Farms and contractors move water, liquid fertiliser and water-based sprays through 3 inch hoses. They join and part these hoses several times a day at a pump, valve or tank, often with wet gloves and no tools. They need the female half of a cam-and-groove hose coupling, with a male pipe thread at its back. It stays screwed into the port and takes the grooved adapter on the hose.

It must pull the joint tight by hand, stay shut under pressure and vibration, and let the user change a worn seal in the field. It lives outdoors in sun, mud and splashed chemicals. It never carries air, steam or fuel, and needs no valve.

This is a low-priced product in a crowded trade, so cost matters a great deal, though not at the expense of a safe joint. The maker is an established fittings firm with machining, die casting, plastics moulding, presswork, assembly and pressure testing. Its suppliers cover forgings, rubber, springs, fasteners and plating.

| Item | Target or limit |
|---|---|
| Made in a year | 30,000 |
| Port | 3-8 NPT to ASME B1.20.1, in a boss up to 110 mm across |
| Hose adapter | A-A-59326, 3 inch: 91.5 mm across; groove 81.8 mm across its floor, radius 11.1 mm, centred 22.7 mm from the nose |
| Spare seal | standard flat gasket, 94.5 × 76.2 × 6.35 ±0.13 mm |
| Clear flow passage | 65 mm or more |
| Pressure | 3.5 bar at 21 °C, set by the pumps' relief valves; tested at 1.5 times that |
| Warm service | up to 50 °C at 2 bar |
| Hand force, closing or opening | 150 N or less on each arm |
| Mass | 450 g or less |

**Design reasoning**

**What pushes the joint apart**

I take the pressure over the adapter's full 91.5 mm. At 3.5 bar it pushes outward with π/4 × 91.5² × 0.35 = 2.3 kN, and in the test at 5.25 bar with 3.45 kN. The squeezed gasket pushes the same way, and the groove's flank wedges the cams outward. With two cams I estimate 2.2 kN on each pivot in service and 2.8 kN in the test. A user may also lean on an arm with the full 150 N.

The gasket has to stay squeezed while everything else gives. I aim for 0.6 to 1.5 mm.

**Choosing the layout**

| Choice | Taken | Rejected, and why |
|---|---|---|
| Number of cams | two, opposite | One takes the whole 3.45 kN in the test on one side and tilts the adapter. Four need more than two hands to close together. |
| Keeping the arms shut | cam passes its high point; the gasket is the spring | A latch on each arm adds parts and a second action with wet gloves. |
| Body | glass-filled polypropylene | Fertiliser attacks bare aluminium. The body is about 0.3 kg in plastic; the same shape in aluminium is 2.4 times that, over the mass limit. Nylon swells in water and suffers in acid feeds. |
| Holding the gasket | recess wider than the socket | Glue prevents a field change. A loose gasket can leave with the adapter. |

From the mouth, the order is entry chamfer, socket, gasket, shoulder and threaded neck, 115.5 mm in all. The cam windows lie on the mouth side of the gasket, so they need no seals.

**Cams that draw in, then lock**

Each pin axis is 53.4 mm from the flow axis and 27.4 mm behind the mouth. The cam is a 10 mm radius set 3 mm off the pin, running into a 7 mm nose. Closed, it reaches about 4.9 mm into the bore and stops just short of the groove's floor. Open, its low side clears a centred adapter by about 0.3 mm.

The flank pulls the adapter inward, then the nose settles in the groove about 10° past the high point. The arm swings 110° between two stops: a rib between the ears when closed, and a bridge across the slot at the mouth when open.

The locked adapter's nose lies 51.4 mm deep. A shoulder at 56.3 mm leaves 4.9 mm for a 6.35 mm gasket, a squeeze of 1.4 mm as drawn. Play and give should take about 0.6 mm of it.

**Arms that bear a wet, heavy hand**

The force acts about 45 mm from the neck, so the neck bends under 150 × 45 = 6.75 N·m. Its section is 13.6 mm wide and about 7.5 mm thick, less a flute, which gives about 60 MPa. Wet glass-filled nylon breaks at 80 to 110 MPa. At the 4.6 mm thickness of the bar's far end, the neck would see about 140 MPa and break.

The tip turns 35° toward the body. An eye near it carries a loose ring, so that a finger can pull a locked arm open.

**Steel pins in plastic ears**

Each lug is 40 mm wide and a 14 mm slot parts it into two ears. With the ears reacting at their middles, the test load bends the pin by 1.4 kN × 8.4 mm = 11.8 N·m. That is about 280 MPa in a 7.5 mm pin; a 6 mm pin would see 550 MPa. The ears give about 18 mm of bearing, so the plastic sees 2,800 / (7.5 × 18) = 21 MPa.

A press fit tight enough to hold by itself could split the ear where the melt rejoins, on the mouth side of the hole. The 7.51 mm shank is therefore just snug in holes reamed to 7.5 mm. A short knurl, 7.58 mm over its crests, bites the outer part of one ear. The head stops the pin in a counterbore. The arm's hole is 7.7 mm, so the arm turns freely.

**Thick walls without voids**

A pressure fitting wants thick walls, but thick plastic sinks and hides voids. I core each ear before and behind the solid boss round its pin. A sloping buttress stays on the mouth side, where the pin thrusts. The cores' floor rises over the gasket recess and leaves 3.9 mm of wall. Hoop stress there in the test is 0.525 × 47.4 / 3.9 = 6.4 MPa, before local peaks at the corner.

The flow bore narrows from 75 mm at the shoulder to 72 mm at the end.

**Materials and processes**

At 30,000 a year, steel moulds pay for themselves and leave little machining.

| Piece | Count | Material | Process | What it asks of the shape |
|---|---|---|---|---|
| Body | 1 | PP-GF30 | injection moulded, then turned and reamed | Draft in the socket and slots. The gate sits in the neck's end, which has a straight 3 mm land where it is cut out. The recess is an undercut that filled plastic will not strip from, so the same chucking turns it. |
| Cam arm | 2 | PA6-GF30 | injection moulded | Parted 1.5 mm from one side, to keep flash off the middle of the cam. Small holes core the head, and a slide forms the flute. |
| Pivot pin | 2 | stainless 304, 450 MPa proof stress | cold headed, knurled, ground, tumbled, passivated | A simple head, a tapered tip and no undercuts. |
| Pull ring | 2 | stainless spring steel 301 | coiled and tumbled | Close turns, and an eye that passes both. |
| Gasket | 1 | EPDM, 60 Shore A | bought as the standard spare | A recess of 94.8 × 6.7 mm, whose lip overlaps the gasket by 1.35 mm a side. |

**Putting it together**

1. Wind a ring into each arm's eye.
2. Put each arm into its slot from outside and line up the holes.
3. Support the lower ear and press the pin in, tip first, until its head seats.
4. Open the arms, fold the gasket, pass it down the socket and let it spring into the recess.
5. Lock in a test adapter and water-test samples.

**Check against the brief**

| Target | Verdict |
|---|---|
| 30,000 a year | met: one shift of about 2,000 hours a year leaves 4 minutes a body, longer than moulding or turning one takes |
| 3-8 NPT port | met as drawn: pitch 3.175 mm, taper 1:16, on a neck longer than the 30.5 mm effective thread; the moulded thread needs a ring gauge check |
| Boss up to 110 mm | met: closed tips are 125 mm apart |
| Hose adapter | met as drawn: 0.3 mm clearance on diameter at the recess, 1.1 mm at the mouth; 0.3 mm leaves little for uneven shrinkage, so the moulded socket must be gauged |
| Standard gasket | met as drawn: at most 6.48 mm thick, it fits the 94.8 × 6.7 mm recess, and comes out by hand as no glue holds it |
| 65 mm passage | met: 72 mm at the narrowest part of the body, and about 70 mm inside the squeezed gasket if it keeps its volume |
| 3.5 bar and its test | not met as drawn: squeeze is below my aim in the test and after long creep, and the pin bosses are near their long-term limits; to be tested after the changes for squeeze and creep |
| 50 °C at 2 bar | not met as drawn, for the same reasons; to be tested after the same changes |
| 150 N by hand | not met dry with the squeeze that the joint needs, at about 180 N to close and 158 N to open, unless the new nylon lowers both; estimates as drawn are 70 N wet and 115 N dry to close, 100 N dry to open, all to be tested |
| 450 g | met as drawn: about 350 g, to be weighed again after the changes for creep |
| Vibration, and several joinings a day | not shown: locked arms must be shaken at the least squeeze, and cams and necks cycled for wear and fatigue, once they are resized |
| Sun and splashed chemicals | not shown: both plastics must be ordered in UV-stabilised grades, and the arms' nylon soaked in acid feeds and replaced if it suffers |
| Low price | not costed: moulds, pieces and machining must be priced with the changes below before release |

**Where it is weak**

- **Squeeze.** I estimate 0.8 mm locked and 0.6 mm at 3.5 bar. It falls to about 0.5 mm in the test and 0.4 mm after long creep, both below my aim. The gasket's shoulder must move toward the mouth until 0.6 mm is left in both cases, even with a gasket 0.13 mm thin. A thick one is then squeezed by 0.8 + 0.2 + 2 × 0.13 = 1.26 mm when locked, and a dry arm needs about 115 × 1.26 / 0.8 = 180 N to close and 100 × 1.26 / 0.8 = 158 N to open, so this works only if the nylon named under grit brings both below 150 N. More squeeze also loads the ears, so the shoulder can move only together with the changes for creep.
- **Creep.** The pin bosses' knit lines, the recess corner and the cam's cores are near their long-term limits. Years at full pressure, or warm service, need a creep test first. More plastic round the pins would help a little, but would bring back the voids. A boss that tears lets a hose fly off under pressure, so the ears and cams must be wider along the pins, with no more plastic round them, and the recess wall thicker, sized from creep data for both ratings and the added squeeze. That takes stouter pins and adds mass.
- **Pins.** 280 MPa is above the yield of annealed 304, about 215 MPa. The pin relies on the strength that the wire gains from cold working. Its drawing asks for 450 MPa proof stress, as in A2-70 fasteners, checked on every batch. That is 1.6 times the stress in the test.
- **Wide port faces.** The closed tips reach about 7 mm past the face of a wrench-tight port. On a wide, flat face the arms cannot shut without a male-to-female extension between.
- **Grit.** A dry, gritty cam could need more than 150 N. The arms must be moulded in a self-lubricating nylon, dearer and perhaps weaker, and tried with grit and the added squeeze.
- **Opening under pressure.** Nothing stops a user from pulling the arms open on a line under pressure, which can throw the hose off. The arms need a moulded warning to relieve the pressure first; it isn't in the model yet.
- **Tightening.** There are no spanner flats, so screwing it in takes a strap wrench.

The model that follows has none of the changes for squeeze, creep and grit yet. Squeeze and creep hold up its release, and so does the new nylon, since the arms' cams and necks have yet to be sized for it.

design.py (build123d, millimetres) builds the pieces and their assembly, and ends with product, the parts list, where each made piece names the folder of its shop programs. Its other words: bodies: what moves as one, the first standing still; joins: how the copies of a body hold; joints: a tree, each at 0 in the pose drawn; after: joints that move first; holds_by: the pair that keeps a setting, or hand, or load; stops: copies that meet at the end of a range; order: each copy with the way it comes from, and how far; show: about six seconds of the product at work; stands: false if it is held, hung or bolted down; mounted: what a wall, door or bench holds; slack: loose by nature, but captive; along: threaded on before the wire is fixed; yearly: how many are made in a year; spec: the ratings, loads, sizes and flows of such a product; tolerances: datums, sizes and fits that matter, by piece.

FILE: design.py
"""Cam-and-groove coupler, type B, 3 inch: a female socket with a male pipe thread."""
from math import cos, radians, sin, sqrt, tan

from build123d import *


DRAFT = 0.5

# Body: the flow axis is Y, the mouth lies at y = 0, the pins stand along Z
MOUTH_D, BORE_D = 92.6, 91.8  # the socket tapers as moulded, and takes the 91.5 adapter of A-A-59326, 3 inch
ENTRY, MOUTH_EDGE = 3.6, 0.6
RIM_D, RIM_L, RIM_ROOT_R, BAND_D, BAND_W = 113, 5.4, 1.5, 113.6, 2.4
BACK_LEAN = 0.3  # draft on the backs of rim and shoulder
SOCKET_D, SOCKET_L, SOCKET_EDGE_R = 104, 60, 2
SHOULDER_D, SHOULDER_T = 96, 5.4  # behind the gasket
LENGTH = 115.5
FLOW_D, FLOW_END_D = 75, 72
FLOW_LAND = 3  # straight where the gate is cut out

# Thread: 3-8 NPT, ASME B1.20.1
PIPE_D, END_PITCH_D, PITCH, TAPER, FLANK = 88.9, 84.85, 25.4 / 8, 1 / 16, 30
THREAD_H, TURNS = 2.4, 16
END_CHAMFER, END_LEAD = 2.5, 4.5  # down to the thread's root, so that it starts without a feather edge
ROOT_D, ROOT_L, ROOT_R, RUN_OUT = 84.5, 4, 2, 5  # the thread runs out into the neck's root

# Gasket of A-A-59326, 3 inch, and its recess
GASKET_ID, GASKET_OD, GASKET_T, GASKET_EDGE_R = 76.2, 94.5, 6.35, 1
# A locked adapter (groove 81.8 across, R 11.1, 22.7 from its nose) squeezes it by 1.4, less 0.6 of play and give
SEAT_Y = 56.3
RECESS_D, RECESS_W, RECESS_R = 94.8, 6.7, 1.2
RECESS_Y = SEAT_Y - RECESS_W

# Lugs, each parted into two ears by the slot for its arm
LUG_W, LUG_R = 40, 64
LUG_KNEE_R, LUG_KNEE_Y, LUG_FOOT_R, LUG_BLEND = 63.3, 49.5, 48.5, 16
LUG_CHAMFER, LUG_EDGE_R, LUG_ROOT_R = 2.5, 2, 2
SLOT_W = 14
BRIDGE_SLOPE = 35  # the open arm lands on the bridge at the mouth
STOP_Y, STOP_W = 41.4, 3  # the closed arm lands with its throat on a rib between the ears
# An ear is solid round its pin, and cored before and behind that boss so that it moulds sound
EAR_IN, EAR_OUT, BOSS_W, CORE_Y, CORE_R = 5, 3, 11, 4, 2
# Toward the mouth, where the pin thrusts and the melt rejoins, the boss has a sloping buttress, as stout as moulds sound
BUTTRESS_FOOT, BUTTRESS_HEAD, BUTTRESS_OUT, BUTTRESS_R = 7.5, 5.6, 4.5, 1  # from the pin's axis; the foot falls back outward
CORE_D, CORE_BACK_D, CORE_RAMP = 100, 102.6, 4

# Pivot pin
PIN_X, PIN_Y = 53.4, 27.4
HEAD_D, HEAD_PROUD, HEAD_DOME = 8.7, 0.2, 1.2
HEAD_SEAT_D, HEAD_SUNK, HEAD_ROOT = 8.8, 3.5, 0.2  # the head stops the pin on the floor of its seat
PIN_D, PIN_L, PIN_TIP_D, PIN_LEAD = 7.51, 36, 6, 2  # 304 of 450 MPa proof stress, its shank ground to 7.5 n6
KNURL_D, KNURL_TOL, KNURL_L = 7.58, 0.02, 4  # over the crests of the fine straight knurl that holds the pin in the upper ear, also when hot
EAR_HOLE, ARM_HOLE = 7.5, 7.7  # the shank is just snug in the ears, which are reamed H7 in line, and free in the arm

# Cam arm: X runs from the pin along the bar, Y away from the body
ARM_W, ARM_SEAM, ARM_EDGE_R, HOLE_EDGE = 13.6, 1.5, 0.8, 0.4
# The cam's flank draws the adapter in; 10 degrees past the high point its nose is seated 1.8 inside the groove's lip
CAM_R, THROW, THROW_ANGLE, NOSE_R, NOSE_ANGLE = 10, 3, 48, 7, 54
BAR_IN, BAR_OUT, BACK_R = 14.5, 19.1, 40
NECK_IN, THROAT_R = 11.5, 12
KNEE_X, KNEE_R = 59.5, 8
TIP_L, TIP_T, TIP_ANGLE, TIP_R = 12.5, 4.2, 35, 1.8
EYE_X, EYE_Y, EYE_D, EYE_BOSS_D = 55.5, 13.8, 5.6, 8.8
# So that they mould sound, the head is cored beside its line of load, and the neck along its inner face
HEAD_CORES, HEAD_CORE_D = [(7, 2.5), (3, 7), (7.5, 9)], 3
LOBE_CORES, LOBE_CORE_D = [(-2, -7), (2.8, -8), (7.8, -2.8)], 2  # a solid strut runs between them from nose to pin
FLUTE_X, FLUTE_RUN, FLUTE_W, FLUTE_WALL = 11.3, 6, 3, 5.1

# Centres of the arm's arcs, which run tangent into each other
CAM = Vector(THROW, 0).rotate(Axis.Z, -THROW_ANGLE)
NOSE = CAM + Vector(CAM_R - NOSE_R, 0).rotate(Axis.Z, -NOSE_ANGLE)
BACK = Vector(CAM.X + sqrt((BACK_R - CAM_R) ** 2 - (BAR_OUT - BACK_R - CAM.Y) ** 2), BAR_OUT - BACK_R)
THROAT = Vector(NOSE.X + sqrt((NOSE_R + THROAT_R) ** 2 - (NECK_IN - THROAT_R - NOSE.Y) ** 2), NECK_IN - THROAT_R)

# Pull ring
RING_D, WIRE_D, RING_PITCH, RING_SWEEP = 37, 2.5, 2.55, 640

# Angles of an arm's bar from the flow axis, and of a ring from its bar
CLOSED, OPEN = 0, 110
RIGHT_ARM, LEFT_ARM = 108, 65
RIGHT_RING, LEFT_RING, RING_DROOP = 34, 133, 6
AXIS_Z = BAND_D / 2

# Ratings
PRESSURE = 3.5  # bar
HAND_N = 150  # a hand's full force on an arm's tip; locking takes 70 wet, 115 dry
PULL_N = 110  # on a ring; opening a locked arm takes 100 dry
PIN_N = 2800  # a locked cam's thrust on its pin at the test of 1.5 times the pressure; in service it is 2200


def make_slot():
    """All that is cut from the right lug: the arm's window, the channel behind the stop rib, and the ears' cores."""
    back, throat = BACK.rotate(Axis.Z, OPEN), THROAT.rotate(Axis.Z, CLOSED)
    slope = radians(BRIDGE_SLOPE)
    touch_x, touch_y = PIN_X + back.Y - BACK_R * sin(slope), PIN_Y + back.X - BACK_R * cos(slope)
    inner, outer = BORE_D / 2 - 3, LUG_R + 2
    lean = (outer - inner) * tan(radians(DRAFT))
    bridge = [(x, touch_y - (x - touch_x) * tan(slope)) for x in (inner, CORE_D / 2 + 1, touch_x + 1, outer)]
    bridge.insert(2, (bridge[1][0], bridge[2][1] + lean))
    core_w = (LUG_W - SLOT_W) / 2 - EAR_IN - EAR_OUT
    core_z = (SLOT_W + core_w) / 2 + EAR_IN
    with BuildPart() as cores:
        for x, foot in ((inner, BUTTRESS_FOOT), (PIN_X, BUTTRESS_FOOT), (outer, BUTTRESS_OUT)):  # the front core ends on the buttress
            inset = (outer - x) * tan(radians(DRAFT))
            y, z = PIN_Y - inset, core_w / 2 - inset
            with BuildSketch(Plane.YZ.offset(x)) as section, Locations((0, core_z)):
                Polygon((CORE_Y + inset, -z), (y - foot, -z), (y - BUTTRESS_HEAD, z), (CORE_Y + inset, z), align=None)
                fillet(section.vertices(), BUTTRESS_R)
        loft(ruled=True)
        mirror(about=Plane.XY)
        with BuildSketch(Plane.YZ.offset(outer)):
            with Locations((PIN_Y + BOSS_W / 2, core_z), (PIN_Y + BOSS_W / 2, -core_z)):
                RectangleRounded(SOCKET_L + CORE_R - PIN_Y - BOSS_W / 2, core_w, CORE_R, align=(Align.MIN, Align.CENTER))
            with Locations((STOP_Y + STOP_W, 0)):
                RectangleRounded(SOCKET_L - STOP_Y, SLOT_W + 2 * lean, CORE_R, align=(Align.MIN, Align.CENTER))
        extrude(amount=inner - outer, taper=DRAFT)
        with BuildSketch():  # their floor rises over the gasket recess
            Polygon((0, 0), (CORE_D / 2, 0), (CORE_D / 2, RECESS_Y - CORE_RAMP), (CORE_BACK_D / 2, RECESS_Y),
                    (CORE_BACK_D / 2, LENGTH), (0, LENGTH), align=None)
        revolve(axis=Axis.Y, mode=Mode.SUBTRACT)
    with BuildPart() as slot:
        with BuildSketch():
            with Locations((PIN_X + throat.Y, PIN_Y + throat.X)):  # the rib's top fits the arm's throat
                Rectangle(outer - PIN_X - throat.Y, THROAT_R, align=(Align.MIN, Align.MAX))
                Circle(THROAT_R, mode=Mode.SUBTRACT)
            Polygon(*bridge, (outer, STOP_Y + lean), (inner, STOP_Y - lean), align=None)
        extrude(amount=SLOT_W, both=True)
        with BuildSketch(Plane.XZ):
            Polygon((inner, -SLOT_W / 2), (outer, -SLOT_W / 2 - lean), (outer, SLOT_W / 2 + lean), (inner, SLOT_W / 2), align=None)
        extrude(amount=-LENGTH, mode=Mode.INTERSECT)
        add(cores.part)
    return slot.part


def make_thread_turn(turn):
    """One turn of the thread's groove, counted from the neck's end."""
    with BuildPart() as groove:
        for angle in range(0, 361, 15):
            depth = PITCH * (turn + angle / 360 - 0.5)
            pitch_r = (END_PITCH_D + depth * TAPER) / 2
            flank = [(pitch_r + h, PITCH / 4 + h * tan(radians(FLANK))) for h in (-THREAD_H / 2, THREAD_H / 2 + 0.1)]
            with BuildSketch(Location((0, LENGTH - depth, 0), (0, 90 - angle, 0))):
                Polygon(*[(r, -w) for r, w in flank], *flank[::-1], align=None)
        loft()
    return groove.part


def make_lugs():
    with BuildPart() as lugs:
        with BuildSketch() as outline:
            Polygon((BORE_D / 2, 0), (LUG_R, 0), (LUG_KNEE_R, LUG_KNEE_Y), (LUG_FOOT_R, SOCKET_L), (BORE_D / 2, SOCKET_L), align=None)
            fillet(outline.vertices().sort_by_distance((LUG_KNEE_R, LUG_KNEE_Y))[0], LUG_BLEND)
        revolve(axis=Axis.Y)
        Box(3 * LUG_R, 2 * LENGTH, LUG_W, mode=Mode.INTERSECT)
        flats = lugs.faces().filter_by(Axis.Z)
        fillet(flats.edges().filter_by(lambda e: abs(e.center().X) > LUG_FOOT_R and e.center().Y > 1), LUG_EDGE_R)
    return lugs.part


def make_body():
    crest_d, back_y = END_PITCH_D + THREAD_H, SEAT_Y + SHOULDER_T
    lugs, slot, turns = make_lugs(), make_slot(), [make_thread_turn(turn) for turn in range(TURNS)]
    with BuildPart() as body:
        with BuildSketch() as outline:  # socket, shoulder and neck
            Polygon((0, 0), (SOCKET_D / 2, 0), (SOCKET_D / 2, SOCKET_L), (SHOULDER_D / 2, back_y), (ROOT_D / 2, back_y + BACK_LEAN),
                    (ROOT_D / 2, back_y + ROOT_L), (PIPE_D / 2, back_y + ROOT_L + RUN_OUT), (PIPE_D / 2, LENGTH - (PIPE_D - crest_d) / TAPER),
                    ((crest_d + END_LEAD * TAPER) / 2, LENGTH - END_LEAD), (crest_d / 2 - END_CHAMFER, LENGTH), (0, LENGTH), align=None)
            fillet(outline.vertices().sort_by_distance((ROOT_D / 2, back_y))[:2], ROOT_R)
            fillet(outline.vertices().sort_by_distance((SOCKET_D / 2, SOCKET_L))[0], SOCKET_EDGE_R)
        revolve(axis=Axis.Y)
        add(lugs)
        fillet(body.edges(Select.NEW).filter_by(lambda e: 1 < e.center().Y < SOCKET_L - 0.1), LUG_ROOT_R)
        with BuildSketch():  # raised rim, blended into the lugs
            Polygon((0, 0), (RIM_D / 2, 0), (RIM_D / 2, RIM_L), (BORE_D / 2, RIM_L + BACK_LEAN), (0, RIM_L + BACK_LEAN), align=None)
        revolve(axis=Axis.Y)
        fillet(body.edges(Select.NEW).filter_by(lambda e: e.center().Y > 1), RIM_ROOT_R)
        with BuildSketch(Plane.XZ.offset(-RIM_L)):  # its band
            Circle(BAND_D / 2)
        extrude(amount=BAND_W)
        chamfer(body.faces().sort_by(Axis.Y)[0].edges(), MOUTH_EDGE)
        with BuildSketch() as bore:  # entry, socket, gasket recess and flow bore; the lugs' front chamfer
            Polygon((0, 0), (MOUTH_D / 2 + ENTRY, 0), (MOUTH_D / 2, ENTRY), (BORE_D / 2, RECESS_Y),
                    (RECESS_D / 2, RECESS_Y), (RECESS_D / 2, SEAT_Y), (FLOW_D / 2, SEAT_Y),
                    (FLOW_END_D / 2, LENGTH - FLOW_LAND), (FLOW_END_D / 2, LENGTH), (0, LENGTH), align=None)
            fillet(bore.vertices().sort_by_distance((RECESS_D / 2, SEAT_Y))[0], RECESS_R)
            Polygon((LUG_R - LUG_CHAMFER, 0), (LUG_R + 1, 0), (LUG_R + 1, LUG_CHAMFER + 1), align=None)
        revolve(axis=Axis.Y, mode=Mode.SUBTRACT)
        add([slot, slot.rotate(Axis.Y, 180)], mode=Mode.SUBTRACT)
        for turned in (0, 180):  # a pin goes in from either side
            with Locations(Rot(Y=turned)), Locations((PIN_X, PIN_Y, LUG_W / 2), (-PIN_X, PIN_Y, LUG_W / 2)):
                CounterBoreHole(EAR_HOLE / 2, HEAD_SEAT_D / 2, HEAD_SUNK)
                with Locations((0, 0, -HEAD_SUNK)):
                    Cone(EAR_HOLE / 2, EAR_HOLE / 2 + HEAD_ROOT, HEAD_ROOT, align=(Align.CENTER, Align.CENTER, Align.MAX), mode=Mode.SUBTRACT)
        for groove in turns:
            add(groove, mode=Mode.SUBTRACT)
    return body.part


def make_flute():
    """The groove in the inner face of the arm's neck."""
    with BuildPart() as flute:
        with BuildSketch(Plane.XZ), Locations((FLUTE_X, 0)):
            RectangleRounded(BACK_R, FLUTE_W, FLUTE_W / 3, align=(Align.MIN, Align.CENTER))
        extrude(amount=-BAR_OUT, taper=DRAFT)
        with BuildSketch(), Locations(BACK + Vector(FLUTE_RUN / 2, 0)):  # its floor follows the back, then runs out
            SlotCenterToCenter(FLUTE_RUN, 2 * (BACK_R - FLUTE_WALL))
        extrude(amount=FLUTE_W, both=True, mode=Mode.INTERSECT)
    return flute.part


def make_arm():
    heel, lobe = (CAM + way.normalized() * CAM_R for way in (CAM - BACK, NOSE - CAM))
    toe, neck = NOSE + (THROAT - NOSE).normalized() * NOSE_R, (THROAT.X, NECK_IN)
    along, across = Vector(TIP_L, 0).rotate(Axis.Z, -TIP_ANGLE), Vector(0, -TIP_T).rotate(Axis.Z, -TIP_ANGLE)
    knee, seam, flute = Vector(KNEE_X, BAR_OUT), Plane.XY.offset(ARM_SEAM - ARM_W / 2), make_flute()
    with BuildPart() as arm:
        with BuildSketch(seam) as outline:
            with BuildLine():
                ThreePointArc(heel, CAM - Vector(CAM_R, 0), lobe)
                RadiusArc(lobe, toe, -NOSE_R)
                RadiusArc(toe, neck, THROAT_R)
                Polyline(neck, (EYE_X, BAR_IN), knee + across, knee + across + along, knee + along, knee, (BACK.X, BAR_OUT))
                RadiusArc((BACK.X, BAR_OUT), heel, -BACK_R)
            make_face()
            with Locations((EYE_X, EYE_Y)):
                Circle(EYE_BOSS_D / 2)
            fillet(outline.vertices().sort_by_distance(knee)[0], KNEE_R)
            fillet(outline.vertices().sort_by_distance(neck)[0], BACK_R)
            fillet(outline.vertices().sort_by(Axis.X)[-2:], TIP_R)
            fillet([outline.vertices().sort_by_distance((EYE_X + x / 2, BAR_IN))[0] for x in (-EYE_BOSS_D, EYE_BOSS_D)], TIP_R)
        extrude(amount=ARM_W - ARM_SEAM)
        draft(arm.faces().sort_by(Axis.Z)[1:-1], seam, DRAFT)
        extrude(outline.sketch, -ARM_SEAM)
        fillet(arm.faces().filter_by(Axis.Z).edges(), ARM_EDGE_R)
        Hole(ARM_HOLE / 2)
        with Locations((EYE_X, EYE_Y)):
            Hole(EYE_D / 2)
        chamfer([edge for face in arm.faces().filter_by(Axis.Z) for edge in face.inner_wires().edges()], HOLE_EDGE)
        with Locations(*HEAD_CORES):
            Hole(HEAD_CORE_D / 2)
        with Locations(*LOBE_CORES):
            Hole(LOBE_CORE_D / 2)
        add(flute, mode=Mode.SUBTRACT)
    return arm.part


def make_pin():
    """The underside of the head lies at z = 0."""
    rim = HEAD_SUNK + HEAD_PROUD
    with BuildPart() as pin:
        with BuildSketch(Plane.XZ) as outline:
            with BuildLine():
                Polyline((0, rim + HEAD_DOME), (0, -PIN_L), (PIN_TIP_D / 2, -PIN_L), (PIN_D / 2, PIN_LEAD - PIN_L),
                         (PIN_D / 2, -KNURL_L), (KNURL_D / 2, -KNURL_L), (KNURL_D / 2, 0), (HEAD_D / 2, 0), (HEAD_D / 2, rim))
                TangentArc((0, rim + HEAD_DOME), (HEAD_D / 2, rim), tangent=(1, 0))
            make_face()
            fillet(outline.vertices().sort_by_distance((KNURL_D / 2, 0))[0], HEAD_ROOT)
        revolve(axis=Axis.Z)
    return pin.part


def make_ring():
    """A split ring, wound about Z from +X."""
    height = RING_PITCH * RING_SWEEP / 360
    with BuildPart() as ring:
        with BuildLine() as coil:
            Helix(RING_PITCH, height, RING_D / 2, center=(0, 0, -height / 2), lefthand=True)
        with BuildSketch(Plane(coil.line @ 0, z_dir=coil.line % 0)):
            Circle(WIRE_D / 2)
        sweep(is_frenet=True)
    return ring.part


def make_gasket():
    with BuildPart() as gasket:
        with BuildSketch():
            Circle(GASKET_OD / 2)
            Circle(GASKET_ID / 2, mode=Mode.SUBTRACT)
        extrude(amount=GASKET_T)
        fillet(gasket.edges().filter_by(GeomType.CIRCLE), GASKET_EDGE_R)
    return gasket.part


def arm_place(side, angle):
    """side: 1 right, -1 left."""
    return Pos(side * PIN_X, PIN_Y, AXIS_Z) * Rot(0, 90 + 90 * side, 0) * Rot(0, 0, 90 + angle)


def ring_place(side, arm_angle, angle):
    """The ring hangs in the eye by its stretch of single wire."""
    eye = arm_place(side, arm_angle) * Pos(EYE_X, EYE_Y) * Rot(0, 0, -angle) * Rot(0, -side * RING_DROOP, 0)
    return eye * Pos((RING_D - WIRE_D) / 2, 0) * Rot(90, 0, 180 + RING_SWEEP / 2)


if __name__ == "__main__":
    body, arm, pin, ring, gasket = make_body(), make_arm(), make_pin(), make_ring(), make_gasket()
    assembly = Compound(children=[
        Location((0, 0, AXIS_Z)) * body,  # Body-1
        Location((0, SEAT_Y, AXIS_Z), (90, 0, 0)) * gasket,  # Gasket-1
        arm_place(1, RIGHT_ARM) * arm,  # Cam arm-1
        arm_place(-1, LEFT_ARM) * arm,  # Cam arm-2
        *[Location((x, PIN_Y, AXIS_Z + LUG_W / 2 - HEAD_SUNK)) * pin for x in (PIN_X, -PIN_X)],  # Pivot pin
        ring_place(1, RIGHT_ARM, RIGHT_RING) * ring,  # Pull ring-1
        ring_place(-1, LEFT_ARM, LEFT_RING) * ring,  # Pull ring-2
    ])

sides = [("right", 1, 1, RIGHT_ARM, RIGHT_RING), ("left", 2, -1, LEFT_ARM, LEFT_RING)]
product = {
    "name": "Cam-and-groove coupler, type B, 3 inch",
    "yearly": 30000,
    "pieces": {
        "Body": {"folder": "body", "material": "PP-GF30", "finish": "black plastic"},
        "Gasket": {"bought": "cam-and-groove gasket A-A-59326, 3 inch, moulded EPDM 60 Shore A, 94.5 x 76.2 x 6.35 +-0.13",
                   "material": "rubber EPDM", "finish": "black rubber", "grams": 18},
        "Cam arm": {"folder": "cam_arm", "material": "PA6-GF30", "finish": "#c5282c plastic"},
        "Pivot pin": {"folder": "pivot_pin", "material": "stainless steel 304", "finish": "stainless steel"},
        "Pull ring": {"folder": "pull_ring", "material": "stainless spring steel 301", "finish": "stainless steel"},
    },
    "bodies": {
        "body": ["Body-1", "Gasket-1", "Pivot pin-1", "Pivot pin-2"],
        "right arm": ["Cam arm-1"], "left arm": ["Cam arm-2"],
        "right ring": ["Pull ring-1"], "left ring": ["Pull ring-2"],
    },
    "joins": [["Pivot pin-1", "Body-1", "press"], ["Pivot pin-2", "Body-1", "press"]],
    "joints": [
        # An arm swings freely in the empty coupler; on an adapter the gasket holds it shut past centre
        *[{"name": f"{name} cam", "type": "hinge", "on": "body", "moves": f"{name} arm", "at": [side * PIN_X, PIN_Y, AXIS_Z],
           "axis": [0, 0, side], "range": [arm - OPEN, arm - CLOSED], "after": {f"{name} pull": ring}, "holds_by": "hand"}
          for name, n, side, arm, ring in sides],
        # A ring is a loose link that swings every way and turns into line with the pull
        *[{"name": f"{name} pull", "type": "hinge", "on": f"{name} arm", "moves": f"{name} ring", "slack": True,
           "at": list((arm_place(side, arm) * Pos(EYE_X, EYE_Y)).position), "axis": [0, 0, -side]}
          for name, n, side, arm, ring in sides],
    ],
    "stops": [{"joint": f"{name} cam", "at": arm - end, "between": [f"Cam arm-{n}", "Body-1"]}
              for name, n, side, arm, ring in sides for end in (OPEN, CLOSED)],
    "order": [
        {"put": ["Body-1"]},
        {"group": "right lever", "steps": [{"put": ["Cam arm-1"]}, {"put": ["Pull ring-1"], "along": "Cam arm-1"}]},
        {"group": "left lever", "steps": [{"put": ["Cam arm-2"]}, {"put": ["Pull ring-2"], "along": "Cam arm-2"}]},
        {"put": ["@right lever"], "from": [1, 0, 0], "travel": 30},
        {"put": ["@left lever"], "from": [-1, 0, 0], "travel": 30},
        {"put": ["Pivot pin-1", "Pivot pin-2"], "from": [0, 0, 1], "travel": LUG_W + 10},  # pressed until the heads seat
        {"put": ["Gasket-1"], "from": [0, -1, 0], "travel": SEAT_Y + 10},  # folded to pass the socket, it springs into its recess
    ],

    "show": [
        {"move": {"right pull": RIGHT_RING, "left pull": LEFT_RING, "right cam": RIGHT_ARM - OPEN, "left cam": LEFT_ARM - OPEN}, "seconds": 1.2},
        {"move": {"right cam": RIGHT_ARM - CLOSED, "left cam": LEFT_ARM - CLOSED}, "seconds": 1.8},
        {"move": {"right pull": RIGHT_RING + 80, "left pull": LEFT_RING + 80}, "seconds": 0.8},
        {"move": {"right cam": RIGHT_ARM - OPEN, "left cam": LEFT_ARM - OPEN, "right pull": RIGHT_RING, "left pull": LEFT_RING}, "seconds": 1.5},
        {"move": {"right cam": 0, "left cam": 0, "right pull": 0, "left pull": 0}, "seconds": 1},
    ],
    "tolerances": {"Pivot pin": {"features": [{"at": [KNURL_D / 2, 0, -KNURL_L / 2], "size": [-KNURL_TOL, KNURL_TOL]}]}},
    "stands": False, "mounted": ["Body-1"],

    "spec": {
        "grams": 400,
        "mates": [["Body-1", "3 NPT"]],
        "loads": [{"in": "Body-1", "bar": PRESSURE},
                  *[{"on": f"Cam arm-{n}", "newtons": HAND_N, "way": [-side * cos(radians(arm)), sin(radians(arm)), 0],
                     "at": list((arm_place(side, arm) * Pos(KNEE_X + TIP_L / 2, BAR_IN)).position)} for name, n, side, arm, ring in sides],
                  *[{"on": f"Pull ring-{n}", "newtons": PULL_N, "way": [side * sin(radians(arm - ring)), cos(radians(arm - ring)), 0]}
                    for name, n, side, arm, ring in sides],
                  *[{"on": f"Pivot pin-{n}", "newtons": PIN_N, "way": [0.66 * side, -0.75, 0], "at": [side * PIN_X, PIN_Y, AXIS_Z]}
                    for name, n, side, arm, ring in sides]],
        "flows": [{"of": "water", "bar": PRESSURE, "in": [0, LENGTH - 2, AXIS_Z], "out": [0, SEAT_Y - GASKET_T / 2, AXIS_Z], "bore": 70}],
    },
}
